**Product**
A 16-port SAS host bus adapter: a plug-in card that connects a server to its internal SAS and SATA drives.

**Who needs it**
Server builders and data centres with more drives than the mainboard can connect.

**Goals**
- Sixteen drive lanes at 12 Gb/s from one slot.
- Works in any PCIe 3.0 x8 slot, with no special host settings.
- Runs on the eight-lane SAS controller family that customers' drivers already support.
- Draws at most 30 W. Some slots grant only 25 W; a six-pin auxiliary lead (2 x 3, 4.2 mm pitch) is then available. Without it, at least eight lanes must run.

**Fit (PCIe CEM, full height, half length)**
- At most 111.15 mm high from the contact tips, and 167.65 mm long from the bracket's outer face.
- Parts at most 14.47 mm above and 2.67 mm below the board.
- Board 1.57 ±0.13 mm thick; 98 contacts at 1.00 mm pitch.
- Standard bracket, 120.02 mm long, its outer face 59.05 ±0.25 mm from the key; mounting holes 85.40 mm apart.
- Four SFF-8643 drive cables, arriving from the server's front.
- Mass under 300 g.

**Duty and environment**
- Runs day and night for five years, unattended.
- Server air: 1.5 m/s at 35 °C, front to rear. Chips stay below 105 °C.
- At least 600 mm² open to air through the bracket; no vent over 5 mm across, for radio interference.
- Plugs are pushed home with up to 60 N.
- Cooling contact survives a 40 g shock.
- Swapped with the server off, using one screwdriver.

**Volume**
50,000 a year.

**Our shop**
An electronics maker with board assembly and test lines, and suppliers for circuit boards, moulding, die casting, machining, extrusion, sheet metal, turned and formed parts, springs, rubber, finishing and catalogue components.

**Design reasoning**

## What the slot leaves us

The drivers call for eight-lane controllers, so sixteen lanes need two, at 8.5 W each. Sharing eight host lanes between them takes a switch chip, at 5.5 W. With 4.5 W for converters and small parts, the card draws 27 W, or 2.25 A at 12 V.

That is over a 25 W slot, so the card gets the six-pin socket. Without its lead one controller is held off: 27 − 8.5 = 18.5 W, and eight lanes run.

Height is the tightest limit. The chips are 3 mm tall, which leaves 11.47 mm for everything above them.

## Choices weighed

| Question | Taken | Rejected | Why it loses |
|---|---|---|---|
| Sharing the host lanes | Switch chip | Slot split into 4 + 4 lanes | Saves 5.5 W, but the host must support and set the split |
| Moving the air | Server's air | Fan on the card | It would share about 10 mm of height with the fins, and must run 43,800 h |
| Cooling three chips | One sink | Three sinks over the same area | Grease could replace the pads and save about 3 K, but there are three times the sinks to cut, finish and fit |
| Holding the sink | Springs | Rigid posts | If a chip's height varies by ±0.15 mm, a pad squeezed 0.2 mm ends anywhere from 0.05 to 0.35 mm |
| Drive ports | Far end | Top edge | Plugs would rise above the 111.15 mm line |

The far-end ports have a price: they stand in the air's way.

## A sink that sits on three chips

Three pads make a three-point seat. A floating sink tilts to suit the chips' heights, and each pad's load follows from the spring positions alone.

The sink is 110 x 85.3 x 10.1 mm, with 30 fins along the airflow. Copper is out: 45 cm³ would weigh about 400 g. In aluminium it weighs about 122 g.

First heat estimate, with all 27 W in the air between the fins:

- **Air:** 29 gaps x 1.85 x 8 mm = 429 mm². At 1.5 m/s this carries 0.71 W/K, so the air warms by 38 K.
- **Fins:** about 0.048 m² at 40 W/m²K gives 14 K.
- **Pad:** 0.8 mm / (5 W/mK x 400 mm²) = 0.4 K/W, or 3.4 K at 8.5 W.
- **Chip lid:** 35 + 38 + 14 + 3 = about 90 °C.

## Springs, shoulders and a stop

Six springs of 0.6 mm music wire, 4.9 mm across with five active coils, have a rate of about 3.3 N/mm. Fitted at 6.5 mm from 11.3 mm free, each gives 3.3 x 4.8 = 16 N, or 96 N in all. The pads carry about 29, 30 and 37 N.

A shoulder screw sets each spring's length by its 7.8 mm shank, whatever the driver's torque. It seats on a soldered M2 standoff. A second screw, from the solder side, clamps the standoff to the board, so the spring's pull does not hang on solder.

The standoffs also guide the sink. They enter its 4.8 mm counterbores 0.5 mm before the pads touch. Once seated, 0.5 mm stays free above them, so the chips carry the whole load.

With pads the sink weighs about 0.126 kg. All of it lifts at 96 / (0.126 x 9.81) = 78 g, but the pad on the controller nearest the top edge unloads first, at about 58 g. A step on each shank stops the sink after 0.4 mm.

## Bracket: air out, plug force in

Air leaves through 61 hexagons, 3.6 mm across flats at 4.55 mm pitch. Each opens 11.2 mm², so the total is 685 mm², more than the area between the fins. Corner to corner they measure 4.16 mm.

The worst plug push is on the top drive port, 92 mm above the lower bracket screw. The upper screw then takes 60 x 92 / 85.4 = 65 N. This acts 0.93 mm from the root of the ear's bend: 60 N·mm over 0.98 mm³ is 61 MPa, against at least 140 MPa yield for DC01. The chassis wall backs the bracket's face.

The same push tips the receptacle: 60 N x 6.8 mm over a 15.2 mm base pulls 27 N on its screws, even if its press-fit tails hold nothing. On one screw alone, 4.4 mm deep, that is 27 / (π x 2 x 4.4) = 1 MPa of shear, against tens of MPa for LCP.

## How each piece is made at 50,000 cards a year

| Piece | Material | Process | What it asks of the shape |
|---|---|---|---|
| Board | FR4, ten layers | Etch, plate, rout, bevel | Rounded inside corners |
| Heat sink | 6063-T6, black anodised | Extrude, saw, skim, mill | One section; pockets an end mill can reach |
| Bracket | DC01, nickel-plated | Progressive die | One thickness; reliefs beside the bends; 0.95 mm webs |
| Shoulder screw, 6 | 23MnB4, nickel-plated | Cold form, roll thread, harden | Steps that leave a die; thread relief |
| Spring, 6 | Music wire, nickel-plated | Coil, relieve stress | 0.15 mm radial play on its guide |
| Thermal pad, 3 | Silicone gap filler | Steel-rule die | Plain outline, stock thickness |

Bought: the three large chips, drive receptacle, power socket, two serial headers, standoffs and plain screws.

## Assembly, with the bracket last

1. Place and reflow the chips and standoffs.
2. Solder the power socket and headers.
3. Press in the receptacle and drive its five screws from the back.
4. Drive the six standoff screws from the back.
5. Stick the pads to the sink and lower it over the standoffs.
6. Drop in the springs and drive the shoulder screws crosswise until they seat.
7. Slide the bracket's ears under the board and drive two screws from above. One sink corner is cut away for the driver.

## Check against the brief

- **Lanes and host:** sixteen lanes in any x8 slot by design; 12 Gb/s and the drivers are to be tested.
- **Outline:** length met, 166.9 mm from the bracket's face. The height is drawn at 111.15 mm, the limit itself, so the board must be drawn lower by its routing tolerance.
- **Height above the board:** met at rest. The receptacle is 14.3 mm; the sink is 13.9 mm, and 14.3 mm if it lifts evenly to its stop.
- **Below the board:** met. The bracket screws reach 2.40 mm.
- **Standard fit:** met in the nominal sizes: 1.57 mm board, x8 tab for the 98 contacts, 120.02 mm bracket, 59.05 mm to the key, 85.40 mm between holes. Cable fit follows from the bought connectors.
- **Mass:** met, about 236 g.
- **Power:** 27 W, and 18.5 W without the lead, by calculation; to be tested.
- **Chips below 105 °C:** not met without an air guide. If the ports starve half the fins, the air warms by 2 x 38 = 76 K, the fins still fed run 2 x 14 = 28 K above it, and the lids reach about 142 °C. With full flow, to be tested. The 15 K left over the lid estimate must cover heat spreading and the chip's inside.
- **Vents:** met, 685 mm² and 4.16 mm.
- **60 N plug push:** met by calculation at the bracket and receptacle. At the power socket, the load on the pegs and soldered leads must still be worked out; the whole card is to be tested.
- **40 g shock:** not shown yet. A steady 40 g is below the 58 g at which the first pad unloads, but a short pulse can act up to about 1.8 times as hard, as 72 g. The pulse's length must be agreed with the buyer and the sink's lift worked out from it, with stiffer springs if a pad unloads; sideways shock is to be tested.
- **Five years:** the card has no fan to wear out; life is to be tested.
- **Swap:** met. One chassis screw; the cables unlatch by hand.

Weak spots, still open:

- The receptacle blocks the direct air path to half the sink's width, and the power socket stands before part of the rest, so the speed between the fins may fall below 1.5 m/s. The 165 mm board leaves 17 mm between ports and sink, which half the air, 0.32 l/s, can cross at 1.3 m/s; a board 10 mm shorter would leave 7 mm, and the same air would need 3.2 m/s. The card also needs an air guide that feeds all 29 gaps. The guide's shape and the speed it gives must be worked out and measured, and it costs a part and some air pressure.
- With 55 °C inlet air the same sum gives about 110 °C, so such servers need faster air.
- In a hard shock a tilted sink corner can rise about 0.2 mm past the 14.47 mm limit. That takes more than the 58 g at which the first pad unloads. At a steady 40 g the pads give back at most 40 / 58 of their 0.2 mm squeeze and the worst corner rises about 0.2 mm, to 14.1 mm, so the fins keep their height. If a 40 g pulse proves to lift a corner past 14.47 mm, the stop's 0.4 mm must be cut.
- The pads' squeeze under 29 to 37 N depends on the filler and needs measuring.

The model that follows has no air guide yet. This holds up release: the guide decides whether the chips stay cool enough.

design.py (build123d, millimetres) builds the pieces and their assembly, and ends with product, the parts list, where each made piece names the folder of its shop programs. Its other words: bodies: what moves as one, the first standing still; joins: how the copies of a body hold; joints: a tree, each at 0 in the pose drawn; stops: copies that meet at the end of a range; springs: their two ends; order: each copy with the way it comes from, and how far; show: about six seconds of the product at work; stands: false if it is held, hung or bolted down; mounted: what a wall, door or bench holds; part_of: the larger machine; yearly: how many are made in a year; spec: the ratings, loads, sizes and flows of such a product; tools: tool points with their payload.

FILE: design.py
"""16-port SAS host bus adapter: a full-height PCIe x8 card."""
from math import cos, radians, sin, tan

from build123d import *

# All places are the board's: x from its bracket end, y from the tips of its fingers, z from its solder side.

# Board: PCIe CEM full-height card with an x8 tab
BOARD_L, BOARD_H, BOARD_T = 165, 111.15, 1.57
KEY_X, KEY_W, KEY_DEPTH = 57.15, 1.9, 8.4
TAB_X0, TAB_X1 = KEY_X - 12.15, KEY_X + 39.15
SHOULDER_Y, LUG_Y, LUG_L = 12.75, 4.5, 15
BLOCKER_W, BLOCKER_GAP = 8, 3.65  # the blank tab that keeps the card out of older slots
BEVEL, BEVEL_DEPTH = 20, 1.3
MOUNT_X, MOUNT_YS, MOUNT_HOLE = 7.5, (9.35, 94.75), 3.18
TOOLING_AT = (158.6, 36.5)
SPARE_PINS = [(x, y) for y in (108, 99.6) for x in (13.7, 18.78)]  # two lamp connectors that are not fitted
M2_HOLE, POST_HOLE = 2.2, 3

# Bracket: PCIe CEM full-height I/O bracket
SHEET, BEND_R, CORNER_R = 0.86, 0.5, 0.43
FACE_X = KEY_X - 59.05
FACE_Z0, FACE_Z1 = -1.27, 17.15
FLANGE_Y, FLANGE_L, FLANGE_Z0, FLANGE_Z1 = 104.86, 11.43, -4.44, 14.61
SLOT_AT, SLOT_W = 5.08, 4.42  # for the chassis screw
NOTCH_AT, NOTCH_Z0, NOTCH_Z1, FLANGE_CHAMFER = 7.24, 3.18, 6.23, 1.64
SPUR_L, SPUR_SKEW, SPUR_BEND = 3.81, 35, 15  # the notch's two corners are bent down to bite on the chassis
K_FACTOR = 0.38
TIP_Y, NECK_Y, TONGUE_INSET = FLANGE_Y - 120.02, FLANGE_Y - 112.75, 4.11
KICK_L, KICK = 5.07, 5
EAR_L, EAR_W, EAR_R = 12.57, 7.95, 1.27
RELIEF_W, RELIEF_PAST = 1.5, 0.5
LIP_Y0, LIP_Y1, LIP_W, LIP_R = 0.5, 99, 3.8, 1
UNC4_D, UNC4_PITCH, COLLAR_H = 2.845, 0.635, 0.9  # #4-40 UNC
VENT_AF, VENT_PITCH, VENT_COUNT, VENT_Y = 3.6, 4.55, 21, 52.5

# Large chips, with their pads
CHIP_H, SUBSTRATE_H, LID_INSET = 3, 1.4, 0.5
SWITCH_W, SWITCH_AT, SWITCH_WATTS = 21, (32, 42), 5.5
CONTROLLER_W, CONTROLLER_ATS, CONTROLLER_WATTS = 23, [(91, 42), (70, 77)], 8.5
CHIP_ATS = [SWITCH_AT, *CONTROLLER_ATS]
PAD_W, PAD_R, PAD_T, PAD_SQUEEZE = 20, 1, 1, 0.2
PAD_STOCK = "silicone gap filler 5 W/mK, adhesive on one face"

SINK_X0, SINK_X1, SINK_H, BASE_T = 8, 118, 10.1, 2.1
SINK_LIFT = CHIP_H + PAD_T - PAD_SQUEEZE
FIN_COUNT, FIN_Y0, FIN_PITCH, FIN_TIP, FIN_ROOT, FIN_R = 30, 15.2, 2.9, 0.9, 1.2, 0.4
FIN_YS = [FIN_Y0 + n * FIN_PITCH for n in range(FIN_COUNT)]
SINK_Y0, SINK_Y1 = FIN_YS[0] - FIN_ROOT / 2, FIN_YS[-1] + FIN_ROOT / 2
STEP_X, STEP_Y = 23, FIN_YS[-5] + 0.8  # the corner that clears the bracket screw
POCKET_L, POCKET_W, POCKET_R = 8.4, 10, 2.2
FLOOR_T, SINK_HOLE = 2, 3
POSTS = [(x, FIN_YS[n]) for x, n in [(17.2, 15), (53.5, 15), (46.2, 5), (80, 28), (88.4, 1), (114.8, 14)]]

# Sprung shoulder screws on soldered standoffs; a screw from the back takes the spring's pull off the solder
STANDOFF_D, STANDOFF_H, SPIGOT_D, SPIGOT_L = 4.35, 4.5, 2.8, 1.4
COUNTERBORE_D, SETTLE = 4.8, 0.5  # the standoffs lead the sink in before the pads touch, and the chips take the whole load
COUNTERBORE_H = STANDOFF_H + SETTLE - SINK_LIFT
M2, M2_PITCH = 2, 0.4
SHANK_D, SHANK_L, THREAD_L, UNDERCUT_D, UNDERCUT_L = 2.7, 7.8, 3, 1.5, 0.5
GUIDE_D, FLOAT = 3.4, 0.4
GUIDE_Z = SINK_LIFT + FLOOR_T + FLOAT - STANDOFF_H
WASHER_D, WASHER_T, HEAD_D, HEAD_H, HEAD_R = 6, 0.5, 3.7, 1.3, 0.6
RECESS_L, RECESS_W, RECESS_DEPTH = 2.2, 0.6, 1.1  # for an ISO 8764 PH1 bit; the wings end upright
CORE_D0, CORE_D1 = 1, 1.3  # the cone in the recess's middle, in which the bit's core seats
SPRING_D, SPRING_WIRE, SPRING_COILS, SPRING_FREE = 4.9, 0.6, 5, 11.3  # 16 N each
SPRING_L = STANDOFF_H + SHANK_L - SINK_LIFT - FLOOR_T

# Drive receptacle: four Mini-SAS HD ports, SFF-8643
SAS_AT, PORT_PITCH, PORT_W = (150.2, 83.2), 12.1, 9  # leaves the air 17 mm between ports and sink
SAS_W, SAS_H, FRAME_L, ROOF_L, ROOF_T = 52, 14.3, 4.8, 11, 2.1
WAFER_L, WAFER_H, NOSE_L, NOSE_Z, NOSE_H = 12.8, 12.3, 5.6, 6.8, 8.4
PORT_YS = [(n - 1.5) * PORT_PITCH for n in range(4)]
SAS_SCREW_YS = [(n - 2) * PORT_PITCH for n in range(5)]

# Power socket: PCIe 2 x 3 auxiliary power, 4.2 pitch
POWER_AT, POWER_PITCH = (145.8, 22.8), 4.2  # the middle lead of the inner row
POWER_L, POWER_W, POWER_H, POWER_BACK = 12.8, 13.8, 10.4, 1.2
LEAD, LEAD_TAIL, LEAD_HOLE, PEG_X, PEG_D = 1.07, 3.4, 1.8, 7.3, 3
LEAD_YS = (-POWER_PITCH, 0, POWER_PITCH)
LEAD_ROWS = [(0, 3.3), (-POWER_PITCH, 3.3 + POWER_PITCH)]  # where a row meets the board, and its height

# Serial headers: 1 x 4, 2.54 pitch
HEADER_ATS, HEADER_PITCH, HEADER_PIN, HEADER_HOLE = [(38.1, 108.8), (38.1, 103.3)], 2.54, 0.64, 1
HEADER_XS = [(n - 1.5) * HEADER_PITCH for n in range(4)]

UP = (Align.CENTER, Align.CENTER, Align.MIN)
DOWN = (Align.CENTER, Align.CENTER, Align.MAX)
FORWARD = (Align.MIN, Align.CENTER, Align.MIN)


def rounded(corners):
    """A face from corners (u, v, radius)."""
    with BuildSketch(mode=Mode.PRIVATE) as sketch:
        with BuildLine():
            FilletPolyline([c[:2] for c in corners], radius=[c[2] for c in corners], close=True)
        make_face()
    face = sketch.face()
    return face if face.normal_at().Z > 0 else -face


def cross(length, width):
    """The corners of a cross recess."""
    a, b = length / 2, width / 2
    arm = [complex(a, -b), complex(a, b), complex(b, b)]
    return [((p * 1j**n).real, (p * 1j**n).imag) for n in range(4) for p in arm]


def board_outline():
    x0, x1 = KEY_X - KEY_W / 2, KEY_X + KEY_W / 2
    b0, b1 = TAB_X0 - BLOCKER_GAP - BLOCKER_W, TAB_X0 - BLOCKER_GAP
    return rounded([
        (0, LUG_Y, 1), (LUG_L, LUG_Y, 0.5), (LUG_L, SHOULDER_Y, 1.2), (b0, SHOULDER_Y, 1.2), (b0, LUG_Y, 0.5),
        (b1, LUG_Y, 0.5), (b1, SHOULDER_Y, 1.7), (TAB_X0, SHOULDER_Y, 1.7), (TAB_X0, 0, 0.5),
        (x0, 0, 0.5), (x0, KEY_DEPTH, 0.9), (x1, KEY_DEPTH, 0.9), (x1, 0, 0.5), (TAB_X1, 0, 0.5),
        (TAB_X1, SHOULDER_Y, 1.2), (BOARD_L, SHOULDER_Y, 1), (BOARD_L, BOARD_H, 1), (0, BOARD_H, 1)])


def make_board():
    holes = [
        (MOUNT_HOLE, [(MOUNT_X, y) for y in MOUNT_YS] + [TOOLING_AT]),
        (POST_HOLE, POSTS),
        (M2_HOLE, [(SAS_AT[0], SAS_AT[1] + y) for y in SAS_SCREW_YS]),
        (LEAD_HOLE, [(POWER_AT[0] + x, POWER_AT[1] + y) for x, _ in LEAD_ROWS for y in LEAD_YS]),
        (PEG_D, [(POWER_AT[0] + PEG_X, POWER_AT[1] + y) for y in LEAD_YS[::2]]),
        (HEADER_HOLE, [(x + dx, y) for x, y in HEADER_ATS for dx in HEADER_XS] + SPARE_PINS)]
    rise = BEVEL_DEPTH * tan(radians(BEVEL))
    with BuildPart() as board:
        with BuildSketch():
            add(board_outline())
            for d, places in holes:
                with Locations(*places):
                    Circle(d / 2, mode=Mode.SUBTRACT)
        extrude(amount=BOARD_T)
        with BuildSketch(Plane.YZ.offset(TAB_X0)):
            Polygon((0, 0), (BEVEL_DEPTH, 0), (0, rise), align=None)
            Polygon((0, BOARD_T), (0, BOARD_T - rise), (BEVEL_DEPTH, BOARD_T), align=None)
        extrude(amount=TAB_X1 - TAB_X0, mode=Mode.SUBTRACT)
    return board.part


def face_edges(ear_z, lip_z, ear_r=0, lip_r=0):
    """The bracket's two long edges as (y, z, radius), tongue first; ears and lip are drawn as far as ear_z and lip_z."""
    r, low, high = CORNER_R, FACE_Z0 + TONGUE_INSET, FACE_Z1 - TONGUE_INSET
    ear_root, lip_root = BEND_R + RELIEF_PAST, FACE_Z1 - SHEET - BEND_R - RELIEF_PAST
    solder = [(TIP_Y, low, 1.91), (NECK_Y, low, 1.27), (NECK_Y + TONGUE_INSET, FACE_Z0, 1.27)]
    for y, beyond in zip(MOUNT_YS, (FACE_Z0, FLANGE_Z0 + FLANGE_CHAMFER)):
        a, b = y - EAR_W / 2, y + EAR_W / 2
        solder += [(a - RELIEF_W, FACE_Z0, 1.27), (a - RELIEF_W, ear_root, r), (a, ear_root, r), (a, ear_z, ear_r),
                   (b, ear_z, ear_r), (b, ear_root, r), (b + RELIEF_W, ear_root, r), (b + RELIEF_W, beyond, 1.27)]
    solder += [(b + RELIEF_W + FLANGE_CHAMFER, FLANGE_Z0, 1.27)]
    parts = [(TIP_Y, high, 1.91), (NECK_Y, high, 1.27), (NECK_Y + TONGUE_INSET, FACE_Z1, 1.27),
             (LIP_Y0 - RELIEF_W, FACE_Z1, r), (LIP_Y0 - RELIEF_W, lip_root, r), (LIP_Y0, lip_root, r), (LIP_Y0, lip_z, lip_r),
             (LIP_Y1, lip_z, lip_r), (LIP_Y1, FLANGE_Z1, 1)]
    return solder, parts


def flange_edge():
    """The flange's free edge as (distance from the face, z, radius), solder side first."""
    a, b, end = SLOT_AT - SLOT_W / 2, SLOT_AT + SLOT_W / 2, FACE_Z0 + SLOT_W / 2
    return [(a, FLANGE_Z0, 0.6), (a, end, 2.2), (b, end, 2.2), (b, FLANGE_Z0, 1.27), (FLANGE_L, FLANGE_Z0, 1.91),
            (FLANGE_L, NOTCH_Z0, CORNER_R), (NOTCH_AT, NOTCH_Z0, CORNER_R), (NOTCH_AT, NOTCH_Z1, CORNER_R), (FLANGE_L, NOTCH_Z1, CORNER_R),
            (FLANGE_L, FLANGE_Z1, 1.91)]


def vents():
    """The middles (y, z) of three staggered rows; the middle row is one longer."""
    rows = [(row, VENT_COUNT - abs(row)) for row in (-1, 0, 1)]
    return [(VENT_Y + (n - (count - 1) / 2) * VENT_PITCH, (FACE_Z0 + FACE_Z1) / 2 + row * VENT_PITCH * sin(radians(60)))
            for row, count in rows for n in range(count)]


def make_bracket():
    inner, outer_r, lip_z = FACE_X + SHEET, BEND_R + SHEET, FACE_Z1 - SHEET - BEND_R
    tip = Vector(FACE_X - KICK_L * sin(radians(KICK)), TIP_Y + KICK_L * (1 - cos(radians(KICK))))
    across = Vector(SHEET, 0).rotate(Axis.Z, -KICK)
    knee, top = TIP_Y + KICK_L, FLANGE_Y + SHEET
    solder, parts = face_edges(BEND_R, lip_z)
    with BuildPart() as bracket:
        with BuildSketch(Plane.XY.offset(FLANGE_Z0)):  # tongue, face and flange, seen on edge
            add(rounded([(tip.X, tip.Y, 0), (tip.X + across.X, tip.Y + across.Y, 0), (inner, knee - SHEET * tan(radians(KICK / 2)), outer_r),
                         (inner, top, outer_r), (FACE_X - FLANGE_L, top, 0), (FACE_X - FLANGE_L, FLANGE_Y, 0),
                         (FACE_X, FLANGE_Y, BEND_R), (FACE_X, knee, BEND_R)]))
        extrude(amount=FACE_Z1 - FLANGE_Z0)
        with BuildSketch(Plane.YZ):
            add(rounded(solder + [(top, FLANGE_Z0, 0), (top, FLANGE_Z1, 0)] + parts[::-1]))
            with Locations(*vents()):
                RegularPolygon(VENT_AF / 2, 6, major_radius=False, rotation=30, mode=Mode.SUBTRACT)
        extrude(amount=20, both=True, mode=Mode.INTERSECT)
        with BuildSketch(Plane.XZ):
            add(rounded([(FACE_X - d, z, r) for d, z, r in flange_edge()]
                        + [(FACE_X - 1, FLANGE_Z1, 0), (FACE_X - 1, FACE_Z1, 0), (0, FACE_Z1, 0), (0, FLANGE_Z0, 0)]))
        extrude(amount=BOARD_H, both=True, mode=Mode.INTERSECT)

        # the spurs: each corner is taken off along its skew line, and put back behind a bend
        skew, allowance = radians(SPUR_SKEW), radians(SPUR_BEND) * (BEND_R + K_FACTOR * SHEET)
        length, apex_x, apex_y = SPUR_L / cos(skew), SPUR_L * cos(skew), SPUR_L * sin(skew)
        x0, x1 = allowance / tan(skew), length - allowance * tan(skew)
        for z, side in ((NOTCH_Z0, -1), (NOTCH_Z1, 1)):
            plane = Plane((FACE_X - FLANGE_L + SPUR_L, FLANGE_Y, z), x_dir=(-cos(skew), 0, side * sin(skew)), z_dir=(0, 1, 0))
            hinge = Axis(plane.from_local_coords((0, 0, -BEND_R)), plane.x_dir * side)
            with BuildSketch(plane):
                with Locations((length / 2, -side * apex_y / 2)):
                    Rectangle(length, apex_y)
            extrude(amount=SHEET, mode=Mode.SUBTRACT)
            root = Face(Wire.make_polygon([(x0, 0, 0), (x1, 0, 0), (x1, 0, SHEET), (x0, 0, SHEET)]))
            revolve(plane * root, hinge, SPUR_BEND)
            spur = rounded([(x0, 0, 0), (x1, 0, 0), (apex_x, side * (allowance - apex_y), CORNER_R)])
            extrude((plane * spur).rotate(hinge, SPUR_BEND), SHEET)

        # the stiffening lip and the two ears: a quarter bend and a flat each
        flaps = [(LIP_Y0, LIP_Y1, lip_z, 1, LIP_W, LIP_R)]
        flaps += [(y - EAR_W / 2, y + EAR_W / 2, BEND_R, -1, EAR_L, EAR_R) for y in MOUNT_YS]
        for y0, y1, z, side, length, r in flaps:
            x, end = inner + BEND_R, FACE_X + length
            with BuildSketch(Plane.XY.offset(z)):
                with Locations((FACE_X, y0)):
                    Rectangle(SHEET, y1 - y0, align=Align.MIN)
            revolve(axis=Axis((x, 0, z), (0, side, 0)), revolution_arc=90)
            with BuildSketch(Plane.XY.offset(z + side * BEND_R)):
                add(rounded([(x, y0, 0), (end, y0, r), (end, y1, r), (x, y1, 0)]))
            extrude(amount=side * SHEET)
        with Locations(*[(MOUNT_X, y, 0) for y in MOUNT_YS]):  # extruded and tapped
            Cylinder((UNC4_D + SHEET) / 2, SHEET + COLLAR_H, align=DOWN)
            Cylinder(UNC4_D / 2, SHEET + COLLAR_H, align=DOWN, mode=Mode.SUBTRACT)
    return bracket.part


def sink_section(skim=0):
    """The extruded section as (y, z, radius): a flat base, with stock to skim off it, and tapered fins."""
    fins = [corner for y in FIN_YS[::-1] for corner in [
        (y + FIN_ROOT / 2, BASE_T, FIN_R), (y + FIN_TIP / 2, SINK_H, FIN_R), (y - FIN_TIP / 2, SINK_H, FIN_R), (y - FIN_ROOT / 2, BASE_T, FIN_R)]]
    return [(SINK_Y0, -skim, FIN_R), (SINK_Y1, -skim, FIN_R)] + fins[1:-1]


def make_heat_sink():
    with BuildPart() as sink:
        with BuildSketch(Plane.YZ.offset(SINK_X0)):
            add(rounded(sink_section()))
        extrude(amount=SINK_X1 - SINK_X0)
        with BuildSketch():
            add(rounded([(0, STEP_Y, 0), (STEP_X, STEP_Y, POCKET_R), (STEP_X, BOARD_H, 0), (0, BOARD_H, 0)]))
            with Locations(*POSTS):
                Circle(SINK_HOLE / 2)
        extrude(amount=SINK_H, mode=Mode.SUBTRACT)
        with Locations(*POSTS):
            Cylinder(COUNTERBORE_D / 2, COUNTERBORE_H, align=UP, mode=Mode.SUBTRACT)
        with BuildSketch(Plane.XY.offset(FLOOR_T)):
            with Locations(*POSTS):
                RectangleRounded(POCKET_L, POCKET_W, POCKET_R)
        extrude(amount=SINK_H, mode=Mode.SUBTRACT)
    return sink.part


def make_thermal_pad():
    with BuildPart() as pad:
        with BuildSketch():
            RectangleRounded(PAD_W, PAD_W, PAD_R)
        extrude(amount=PAD_T)
    return pad.part


def screw_profile(thread_d):
    """The shoulder screw's half section as (r, z, radius); z = 0 is its shoulder."""
    top = SHANK_L + WASHER_T + HEAD_H
    return [(0, -THREAD_L, 0), (thread_d / 2, -THREAD_L, 0.2), (thread_d / 2, 0, 0), (SHANK_D / 2, 0, 0),
            (SHANK_D / 2, GUIDE_Z, 0), (GUIDE_D / 2, GUIDE_Z, 0), (GUIDE_D / 2, SHANK_L, 0),
            (WASHER_D / 2, SHANK_L, 0.2), (WASHER_D / 2, SHANK_L + WASHER_T, 0.2), (HEAD_D / 2, SHANK_L + WASHER_T, 0.2),
            (HEAD_D / 2, top, HEAD_R), (CORE_D1 / 2, top, 0), (CORE_D0 / 2, top - RECESS_DEPTH, 0), (0, top - RECESS_DEPTH, 0)]


def make_shoulder_screw():
    with BuildPart() as screw:
        with BuildSketch(Plane.XZ):
            add(rounded(screw_profile(M2)))
        revolve(axis=Axis.Z)
        with BuildSketch():
            Circle(SHANK_D / 2)
            Circle(UNDERCUT_D / 2, mode=Mode.SUBTRACT)
        extrude(amount=-UNDERCUT_L, mode=Mode.SUBTRACT)
        with BuildSketch(Plane.XY.offset(SHANK_L + WASHER_T + HEAD_H)):
            Polygon(*cross(RECESS_L, RECESS_W), align=None)
        extrude(amount=-RECESS_DEPTH, mode=Mode.SUBTRACT)
    return screw.part


def make_spring():
    with BuildPart() as spring:
        Cylinder(SPRING_D / 2, SPRING_L, align=UP)
        Hole(SPRING_D / 2 - SPRING_WIRE)
    return spring.part


def make_standoff():
    with BuildPart() as standoff:
        Cylinder(STANDOFF_D / 2, STANDOFF_H, align=UP)
        Cylinder(SPIGOT_D / 2, SPIGOT_L, align=DOWN)
        Hole(M2 / 2)
    return standoff.part


def pan_screw(d, length, head_d, head_h):
    with BuildPart() as screw:
        Cylinder(head_d / 2, head_h, align=UP)
        fillet(screw.edges().sort_by(Axis.Z)[-1], 0.55 * head_h)
        Cylinder(d / 2, length, align=DOWN)
        with BuildSketch(Plane.XY.offset(head_h)):
            Polygon(*cross(0.55 * head_d, 0.14 * head_d), align=None)
        extrude(amount=-0.65 * head_h, mode=Mode.SUBTRACT)
    return screw.part


def make_bracket_screw():
    return pan_screw(UNC4_D, 3.97, 5.4, 2)


def make_standoff_screw():
    return pan_screw(M2, 2.5, 4, 1.6)


def make_receptacle_screw():
    return pan_screw(M2, 6, 3.8, 1.66)


def chip(width):
    with BuildPart() as package:
        Box(width, width, SUBSTRATE_H, align=UP)
        Box(width - 2 * LID_INSET, width - 2 * LID_INSET, CHIP_H, align=UP)
    return package.part


def make_sas_controller():
    return chip(CONTROLLER_W)


def make_pcie_switch():
    return chip(SWITCH_W)

def make_drive_receptacle():
    """Its origin is the middle screw, on the board's top; the plugs come from +x."""
    back, front = -FRAME_L / 2, FRAME_L / 2
    with BuildPart() as body:
        Box(FRAME_L, SAS_W, SAS_H, align=UP)
        with Locations((back, 0, SAS_H - ROOF_T)):
            Box(ROOF_L, SAS_W - 0.8, ROOF_T, align=FORWARD)
        chamfer(body.edges().filter_by(Axis.Y).group_by(Axis.X)[-1], 0.5)
        with Locations(*[(0, y, 0) for y in PORT_YS]):
            with Locations((back - WAFER_L, 0, 0)):  # contact wafers; their press-fit tails are left off
                Box(WAFER_L, PORT_W, WAFER_H, align=FORWARD)
            with Locations((back - WAFER_L, 0, WAFER_H - 0.15)):  # tongue of the rear cover
                Box(5.5, PORT_W - 2.4, 1, align=FORWARD, mode=Mode.SUBTRACT)
            with Locations(*[(back - WAFER_L + 1.5, side * PORT_W / 2, z) for side in (-1, 1) for z in range(3, 11, 2)]):  # ribbed sides
                Box(WAFER_L - 3.5, 0.3, 0.6, align=FORWARD, mode=Mode.SUBTRACT)
            with Locations((front, 0, NOSE_Z - NOSE_H / 2)):
                Box(NOSE_L, PORT_W, NOSE_H, align=FORWARD)
            with Locations(*[(front + NOSE_L, 0, NOSE_Z + z) for z in (-2, 2)]):  # slots for the plug's two cards
                Box(10, 7.6, 1.2, mode=Mode.SUBTRACT)
            with Locations((0.3, 0, SAS_H)):  # coring
                Box(2.6, PORT_W, 3, mode=Mode.SUBTRACT)
            with Locations((back + ROOF_L - 2.2, 0, SAS_H)):  # window for the plug's latch
                Box(1.8, 4, 2 * ROOF_T, mode=Mode.SUBTRACT)
            with Locations((front, 0, SAS_H - ROOF_T)):  # the latch's way in under the roof
                Box(ROOF_L, 6, 1, align=FORWARD, mode=Mode.SUBTRACT)
        with Locations((back + ROOF_L - 3.7, 0, SAS_H)):  # seam along the roof
            Box(0.3, SAS_W, 0.5, mode=Mode.SUBTRACT)
        with Locations(*[(0, y, 0) for y in SAS_SCREW_YS]):
            Cylinder(0.8, 5, align=UP, mode=Mode.SUBTRACT)
    return body.part

def make_power_leads():
    with BuildPart() as leads:
        for x, z in LEAD_ROWS:
            tip, h = POWER_BACK + POWER_L - 2.5, LEAD / 2
            side = rounded([(x - h, -LEAD_TAIL, 0), (x + h, -LEAD_TAIL, 0), (x + h, z - h, 0.6), (tip, z - h, 0),
                            (tip, z + h, 0), (x - h, z + h, 0.6 + LEAD)])
            with BuildSketch(*[Plane.XZ.offset(y) for y in LEAD_YS]):
                add(side)
            extrude(amount=h, both=True)
    return leads.part


def make_power_socket():
    mouth, leads = POWER_BACK + POWER_L, make_power_leads()
    cells = [(y, z) for y in LEAD_YS for _, z in LEAD_ROWS]
    with BuildPart() as socket:
        with Locations((POWER_BACK, 0, 0)):
            Box(POWER_L, POWER_W, POWER_H, align=FORWARD)
        with BuildSketch(Plane.YZ.offset(mouth)):  # square cells and cells with two corners cut key the plug
            for n, (y, z) in enumerate(cells):
                r, h = 1 if n in (1, 2, 3, 5) else 0, 1.9
                add(rounded([(y - h, z - h, r), (y + h, z - h, r), (y + h, z + h, 0), (y - h, z + h, 0)]))
        extrude(amount=-9.6, mode=Mode.SUBTRACT)
        with BuildSketch(Plane.YZ.offset(POWER_BACK)):  # coring round the leads
            with Locations(*cells):
                Rectangle(3.2, 3.2)
        extrude(amount=0.8, mode=Mode.SUBTRACT)
        with BuildSketch(Plane.XZ):  # ramp for the plug's latch
            Polygon((mouth - 3.4, POWER_H), (mouth, POWER_H), (mouth - 2.6, POWER_H + 1.4), (mouth - 3.4, POWER_H + 1.4), align=None)
        extrude(amount=1.7, both=True)
        with Locations(*[(PEG_X, y, 0) for y in LEAD_YS[::2]]):
            Cylinder(PEG_D / 2 - 0.05, LEAD_TAIL, align=DOWN)
        add(leads, mode=Mode.SUBTRACT)
    return socket.part


def make_header_pins():
    with BuildPart() as pins:
        with Locations(*[(x, 0, -3) for x in HEADER_XS]):
            Box(HEADER_PIN, HEADER_PIN, 3 + HEADER_PITCH + 8, align=UP)
    return pins.part


def make_header_bar():
    with BuildPart() as bar:
        with BuildSketch():
            Rectangle(4 * HEADER_PITCH, HEADER_PITCH)
            with GridLocations(HEADER_PITCH, HEADER_PITCH, 3, 2):
                Rectangle(0.6, 0.6, rotation=45, mode=Mode.SUBTRACT)
            with GridLocations(HEADER_PITCH, 0, 4, 1):
                Rectangle(HEADER_PIN - 0.04, HEADER_PIN - 0.04, mode=Mode.SUBTRACT)
        extrude(amount=HEADER_PITCH)
    return bar.part


BACK = -FLANGE_Z0  # the board's solder side, over the floor
TOP = BACK + BOARD_T
SINK_Z = TOP + SINK_LIFT

if __name__ == "__main__":
    pad, spring, shoulder_screw, standoff = make_thermal_pad(), make_spring(), make_shoulder_screw(), make_standoff()
    controller, header_bar, header_pins = make_sas_controller(), make_header_bar(), make_header_pins()
    bracket_screw, standoff_screw, receptacle_screw = make_bracket_screw(), make_standoff_screw(), make_receptacle_screw()
    assembly = Compound(children=[
        Pos(0, 0, BACK) * make_board(),  # Board-1
        Pos(0, 0, BACK) * make_bracket(),  # Bracket-1
        Pos(0, 0, SINK_Z) * make_heat_sink(),  # Heat sink-1
        Pos(*SWITCH_AT, TOP) * make_pcie_switch(),  # PCIe switch-1
        *[Pos(*at, TOP) * controller for at in CONTROLLER_ATS],  # SAS controller
        *[Pos(*at, SINK_Z - PAD_T) * pad for at in CHIP_ATS],  # Thermal pad
        *[Pos(*at, TOP) * standoff for at in POSTS],  # Standoff
        *[Pos(*at, BACK) * Rot(180, 0, 0) * standoff_screw for at in POSTS],  # Standoff screw
        *[Pos(*at, SINK_Z + FLOOR_T) * spring for at in POSTS],  # Spring
        *[Pos(*at, TOP + STANDOFF_H) * shoulder_screw for at in POSTS],  # Shoulder screw
        Pos(*SAS_AT, TOP) * make_drive_receptacle(),  # Drive receptacle-1
        *[Pos(SAS_AT[0], SAS_AT[1] + y, BACK) * Rot(180, 0, 0) * receptacle_screw for y in SAS_SCREW_YS],  # Receptacle screw
        Pos(*POWER_AT, TOP) * make_power_socket(),  # Power socket-1
        Pos(*POWER_AT, TOP) * make_power_leads(),  # Power leads-1
        *[Pos(*at, TOP) * header_bar for at in HEADER_ATS],  # Header bar
        *[Pos(*at, TOP) * header_pins for at in HEADER_ATS],  # Header pins
        *[Pos(MOUNT_X, y, TOP) * bracket_screw for y in MOUNT_YS],  # Bracket screw
    ])


def copies(name, count):
    return [f"{name}-{n + 1}" for n in range(count)]


CHIPS = ["PCIe switch-1", *copies("SAS controller", 2)]
POWER_SOCKET = "PCIe auxiliary power socket 2x3, 4.2 mm pitch, right angle, 12 V 75 W"
HEADER = "serial header strip, 4 long pins at 2.54 mm, straight"

product = {
    "name": "16-port SAS host bus adapter",
    "yearly": 50000,
    "pieces": {
        "Board": {"folder": "board", "material": "FR4", "finish": "#1f6b4a plastic"},
        "Bracket": {"folder": "bracket", "material": "steel DC01", "finish": "nickel",
                    "threads": [{"male": False, "d": UNC4_D, "pitch": UNC4_PITCH, "from": [MOUNT_X, y, 0], "to": [MOUNT_X, y, -SHEET - COLLAR_H]} for y in MOUNT_YS]},
        "Heat sink": {"folder": "heat_sink", "material": "aluminium 6063-T6", "finish": "#19191b anodised"},
        "Thermal pad": {"folder": "thermal_pad", "material": "silicone", "stock": PAD_STOCK, "finish": "grey rubber"},
        "Shoulder screw": {"folder": "shoulder_screw", "material": "bolt steel 23MnB4", "finish": "nickel",
                           "threads": [{"male": True, "d": M2, "pitch": M2_PITCH, "from": [0, 0, -UNDERCUT_L], "to": [0, 0, -THREAD_L]}]},
        "Spring": {"folder": "spring", "material": "spring steel", "finish": "nickel"},  # music wire, stress-relieved after coiling
        "Standoff": {"bought": "surface-mount standoff M2 x 4.5, tapped through, with spigot, tinned steel", "material": "steel", "finish": "tin", "grams": 0.45,
                     "threads": [{"male": False, "d": M2, "pitch": M2_PITCH, "from": [0, 0, -SPIGOT_L], "to": [0, 0, STANDOFF_H]}]},
        "Standoff screw": {"bought": "ISO7045 M2x2.5"},
        "Receptacle screw": {"bought": "TAPPING 2x6"},
        "Bracket screw": {"bought": "pan head screw #4-40 UNC x 5/32, cross recess", "material": "steel", "finish": "zinc steel", "grams": 0.45,
                          "threads": [{"male": True, "d": UNC4_D, "pitch": UNC4_PITCH, "from": [0, 0, 0], "to": [0, 0, -3.97]}]},
        "PCIe switch": {"bought": f"PCIe 3.0 24-lane switch chip, BGA 21 x 21, {SWITCH_WATTS} W", "finish": "nickel", "grams": 4},
        "SAS controller": {"bought": f"8-lane 12 Gb/s SAS controller chip, BGA 23 x 23, {CONTROLLER_WATTS} W", "finish": "nickel", "grams": 5},
        "Drive receptacle": {"bought": "Mini-SAS HD receptacle SFF-8643 1x4, right angle, press-fit", "material": "LCP plastic V0", "finish": "#303136 plastic", "grams": 19},
        "Power socket": {"bought": POWER_SOCKET, "material": "PA6 V0", "finish": "#303136 plastic", "grams": 1.3},
        "Power leads": {"bought": POWER_SOCKET, "material": "brass", "finish": "tin", "grams": 1.2},
        "Header bar": {"bought": HEADER, "material": "pa6 or pbt, glass-filled", "finish": "black plastic", "grams": 0.08},
        "Header pins": {"bought": HEADER, "material": "brass, gold flash", "finish": "gold", "grams": 0.16},
    },
    "bodies": {"card": ["Bracket-1", "Board-1"], "sink": ["Heat sink-1", *copies("Thermal pad", 3)]},
    "joints": [{"name": "float", "type": "slide", "on": "card", "moves": "sink", "at": [*POSTS[1], SINK_Z], "axis": [0, 0, 1], "range": [0, FLOAT]}],
    "stops": [{"joint": "float", "at": FLOAT, "between": ["Heat sink-1", "Shoulder screw-1"]}],
    "springs": [{"copy": name, "from": ["sink", [*at, SINK_Z + FLOOR_T]], "to": ["card", [*at, SINK_Z + FLOOR_T + SPRING_L]]}
                for name, at in zip(copies("Spring", 6), POSTS)],
    "joins": [*[[name, "Board-1", "solder"] for name in [*CHIPS, *copies("Standoff", 6), "Power leads-1", *copies("Header pins", 2)]],
              *[[f"Header bar-{n}", f"Header pins-{n}", "press"] for n in (1, 2)],
              *[[name, "Heat sink-1", "glue"] for name in copies("Thermal pad", 3)]],
    "order": [
        {"put": ["Board-1"]},
        {"put": [*CHIPS, *copies("Standoff", 6)], "from": [0, 0, 1], "travel": 10},
        {"put": ["Power socket-1", "Power leads-1"], "from": [0, 0, 1], "travel": 15},
        *[{"put": [f"Header bar-{n}", f"Header pins-{n}"], "from": [0, 0, 1], "travel": 15} for n in (1, 2)],
        {"put": ["Drive receptacle-1"], "from": [0, 0, 1], "travel": 20},  # its tails are pressed into the board
        {"put": copies("Receptacle screw", 5), "from": [0, 0, -1], "travel": 10},
        {"put": copies("Standoff screw", 6), "from": [0, 0, -1], "travel": 10},
        {"group": "cooler", "steps": [{"put": ["Heat sink-1"]}, {"put": copies("Thermal pad", 3), "from": [0, 0, -1], "travel": 10}]},
        {"put": ["@cooler"], "from": [0, 0, 1], "travel": 25},
        {"put": copies("Spring", 6), "from": [0, 0, 1], "travel": 15},
        {"put": copies("Shoulder screw", 6), "from": [0, 0, 1], "travel": 20},
        {"put": ["Bracket-1"], "from": [-1, 0, 0], "travel": 25},
        {"put": copies("Bracket screw", 2), "from": [0, 0, 1], "travel": 25},
    ],
    "show": [{"move": {"float": PAD_SQUEEZE}, "seconds": 1}, {"move": {"float": 0}, "seconds": 1},
             *[{"light": on, "seconds": 1} for on in (True, False, True, False)]],
    "stands": False,
    "mounted": ["Bracket-1"],  # the host's slot holds the edge tab as well
    "part_of": "server",
    "spec": {
        "mates": [["Board-1", "PCIe card"], ["Bracket-1", "PCIe bracket"]],
        "swap": {"pull": [0, 1, 0], "grip": "Bracket-1", "tools": True},  # with the server shut down
        "air": {"in": [1, 0, 0], "watts": 27, "rise": 15, "m_s": 1.5},
        "loads": [{"on": name, "newtons": 60, "way": [-1, 0, 0]} for name in ("Drive receptacle-1", "Power socket-1")],  # a plug is pushed home
        "volts": 12, "watts": 27, "grams": 236,
    },
}
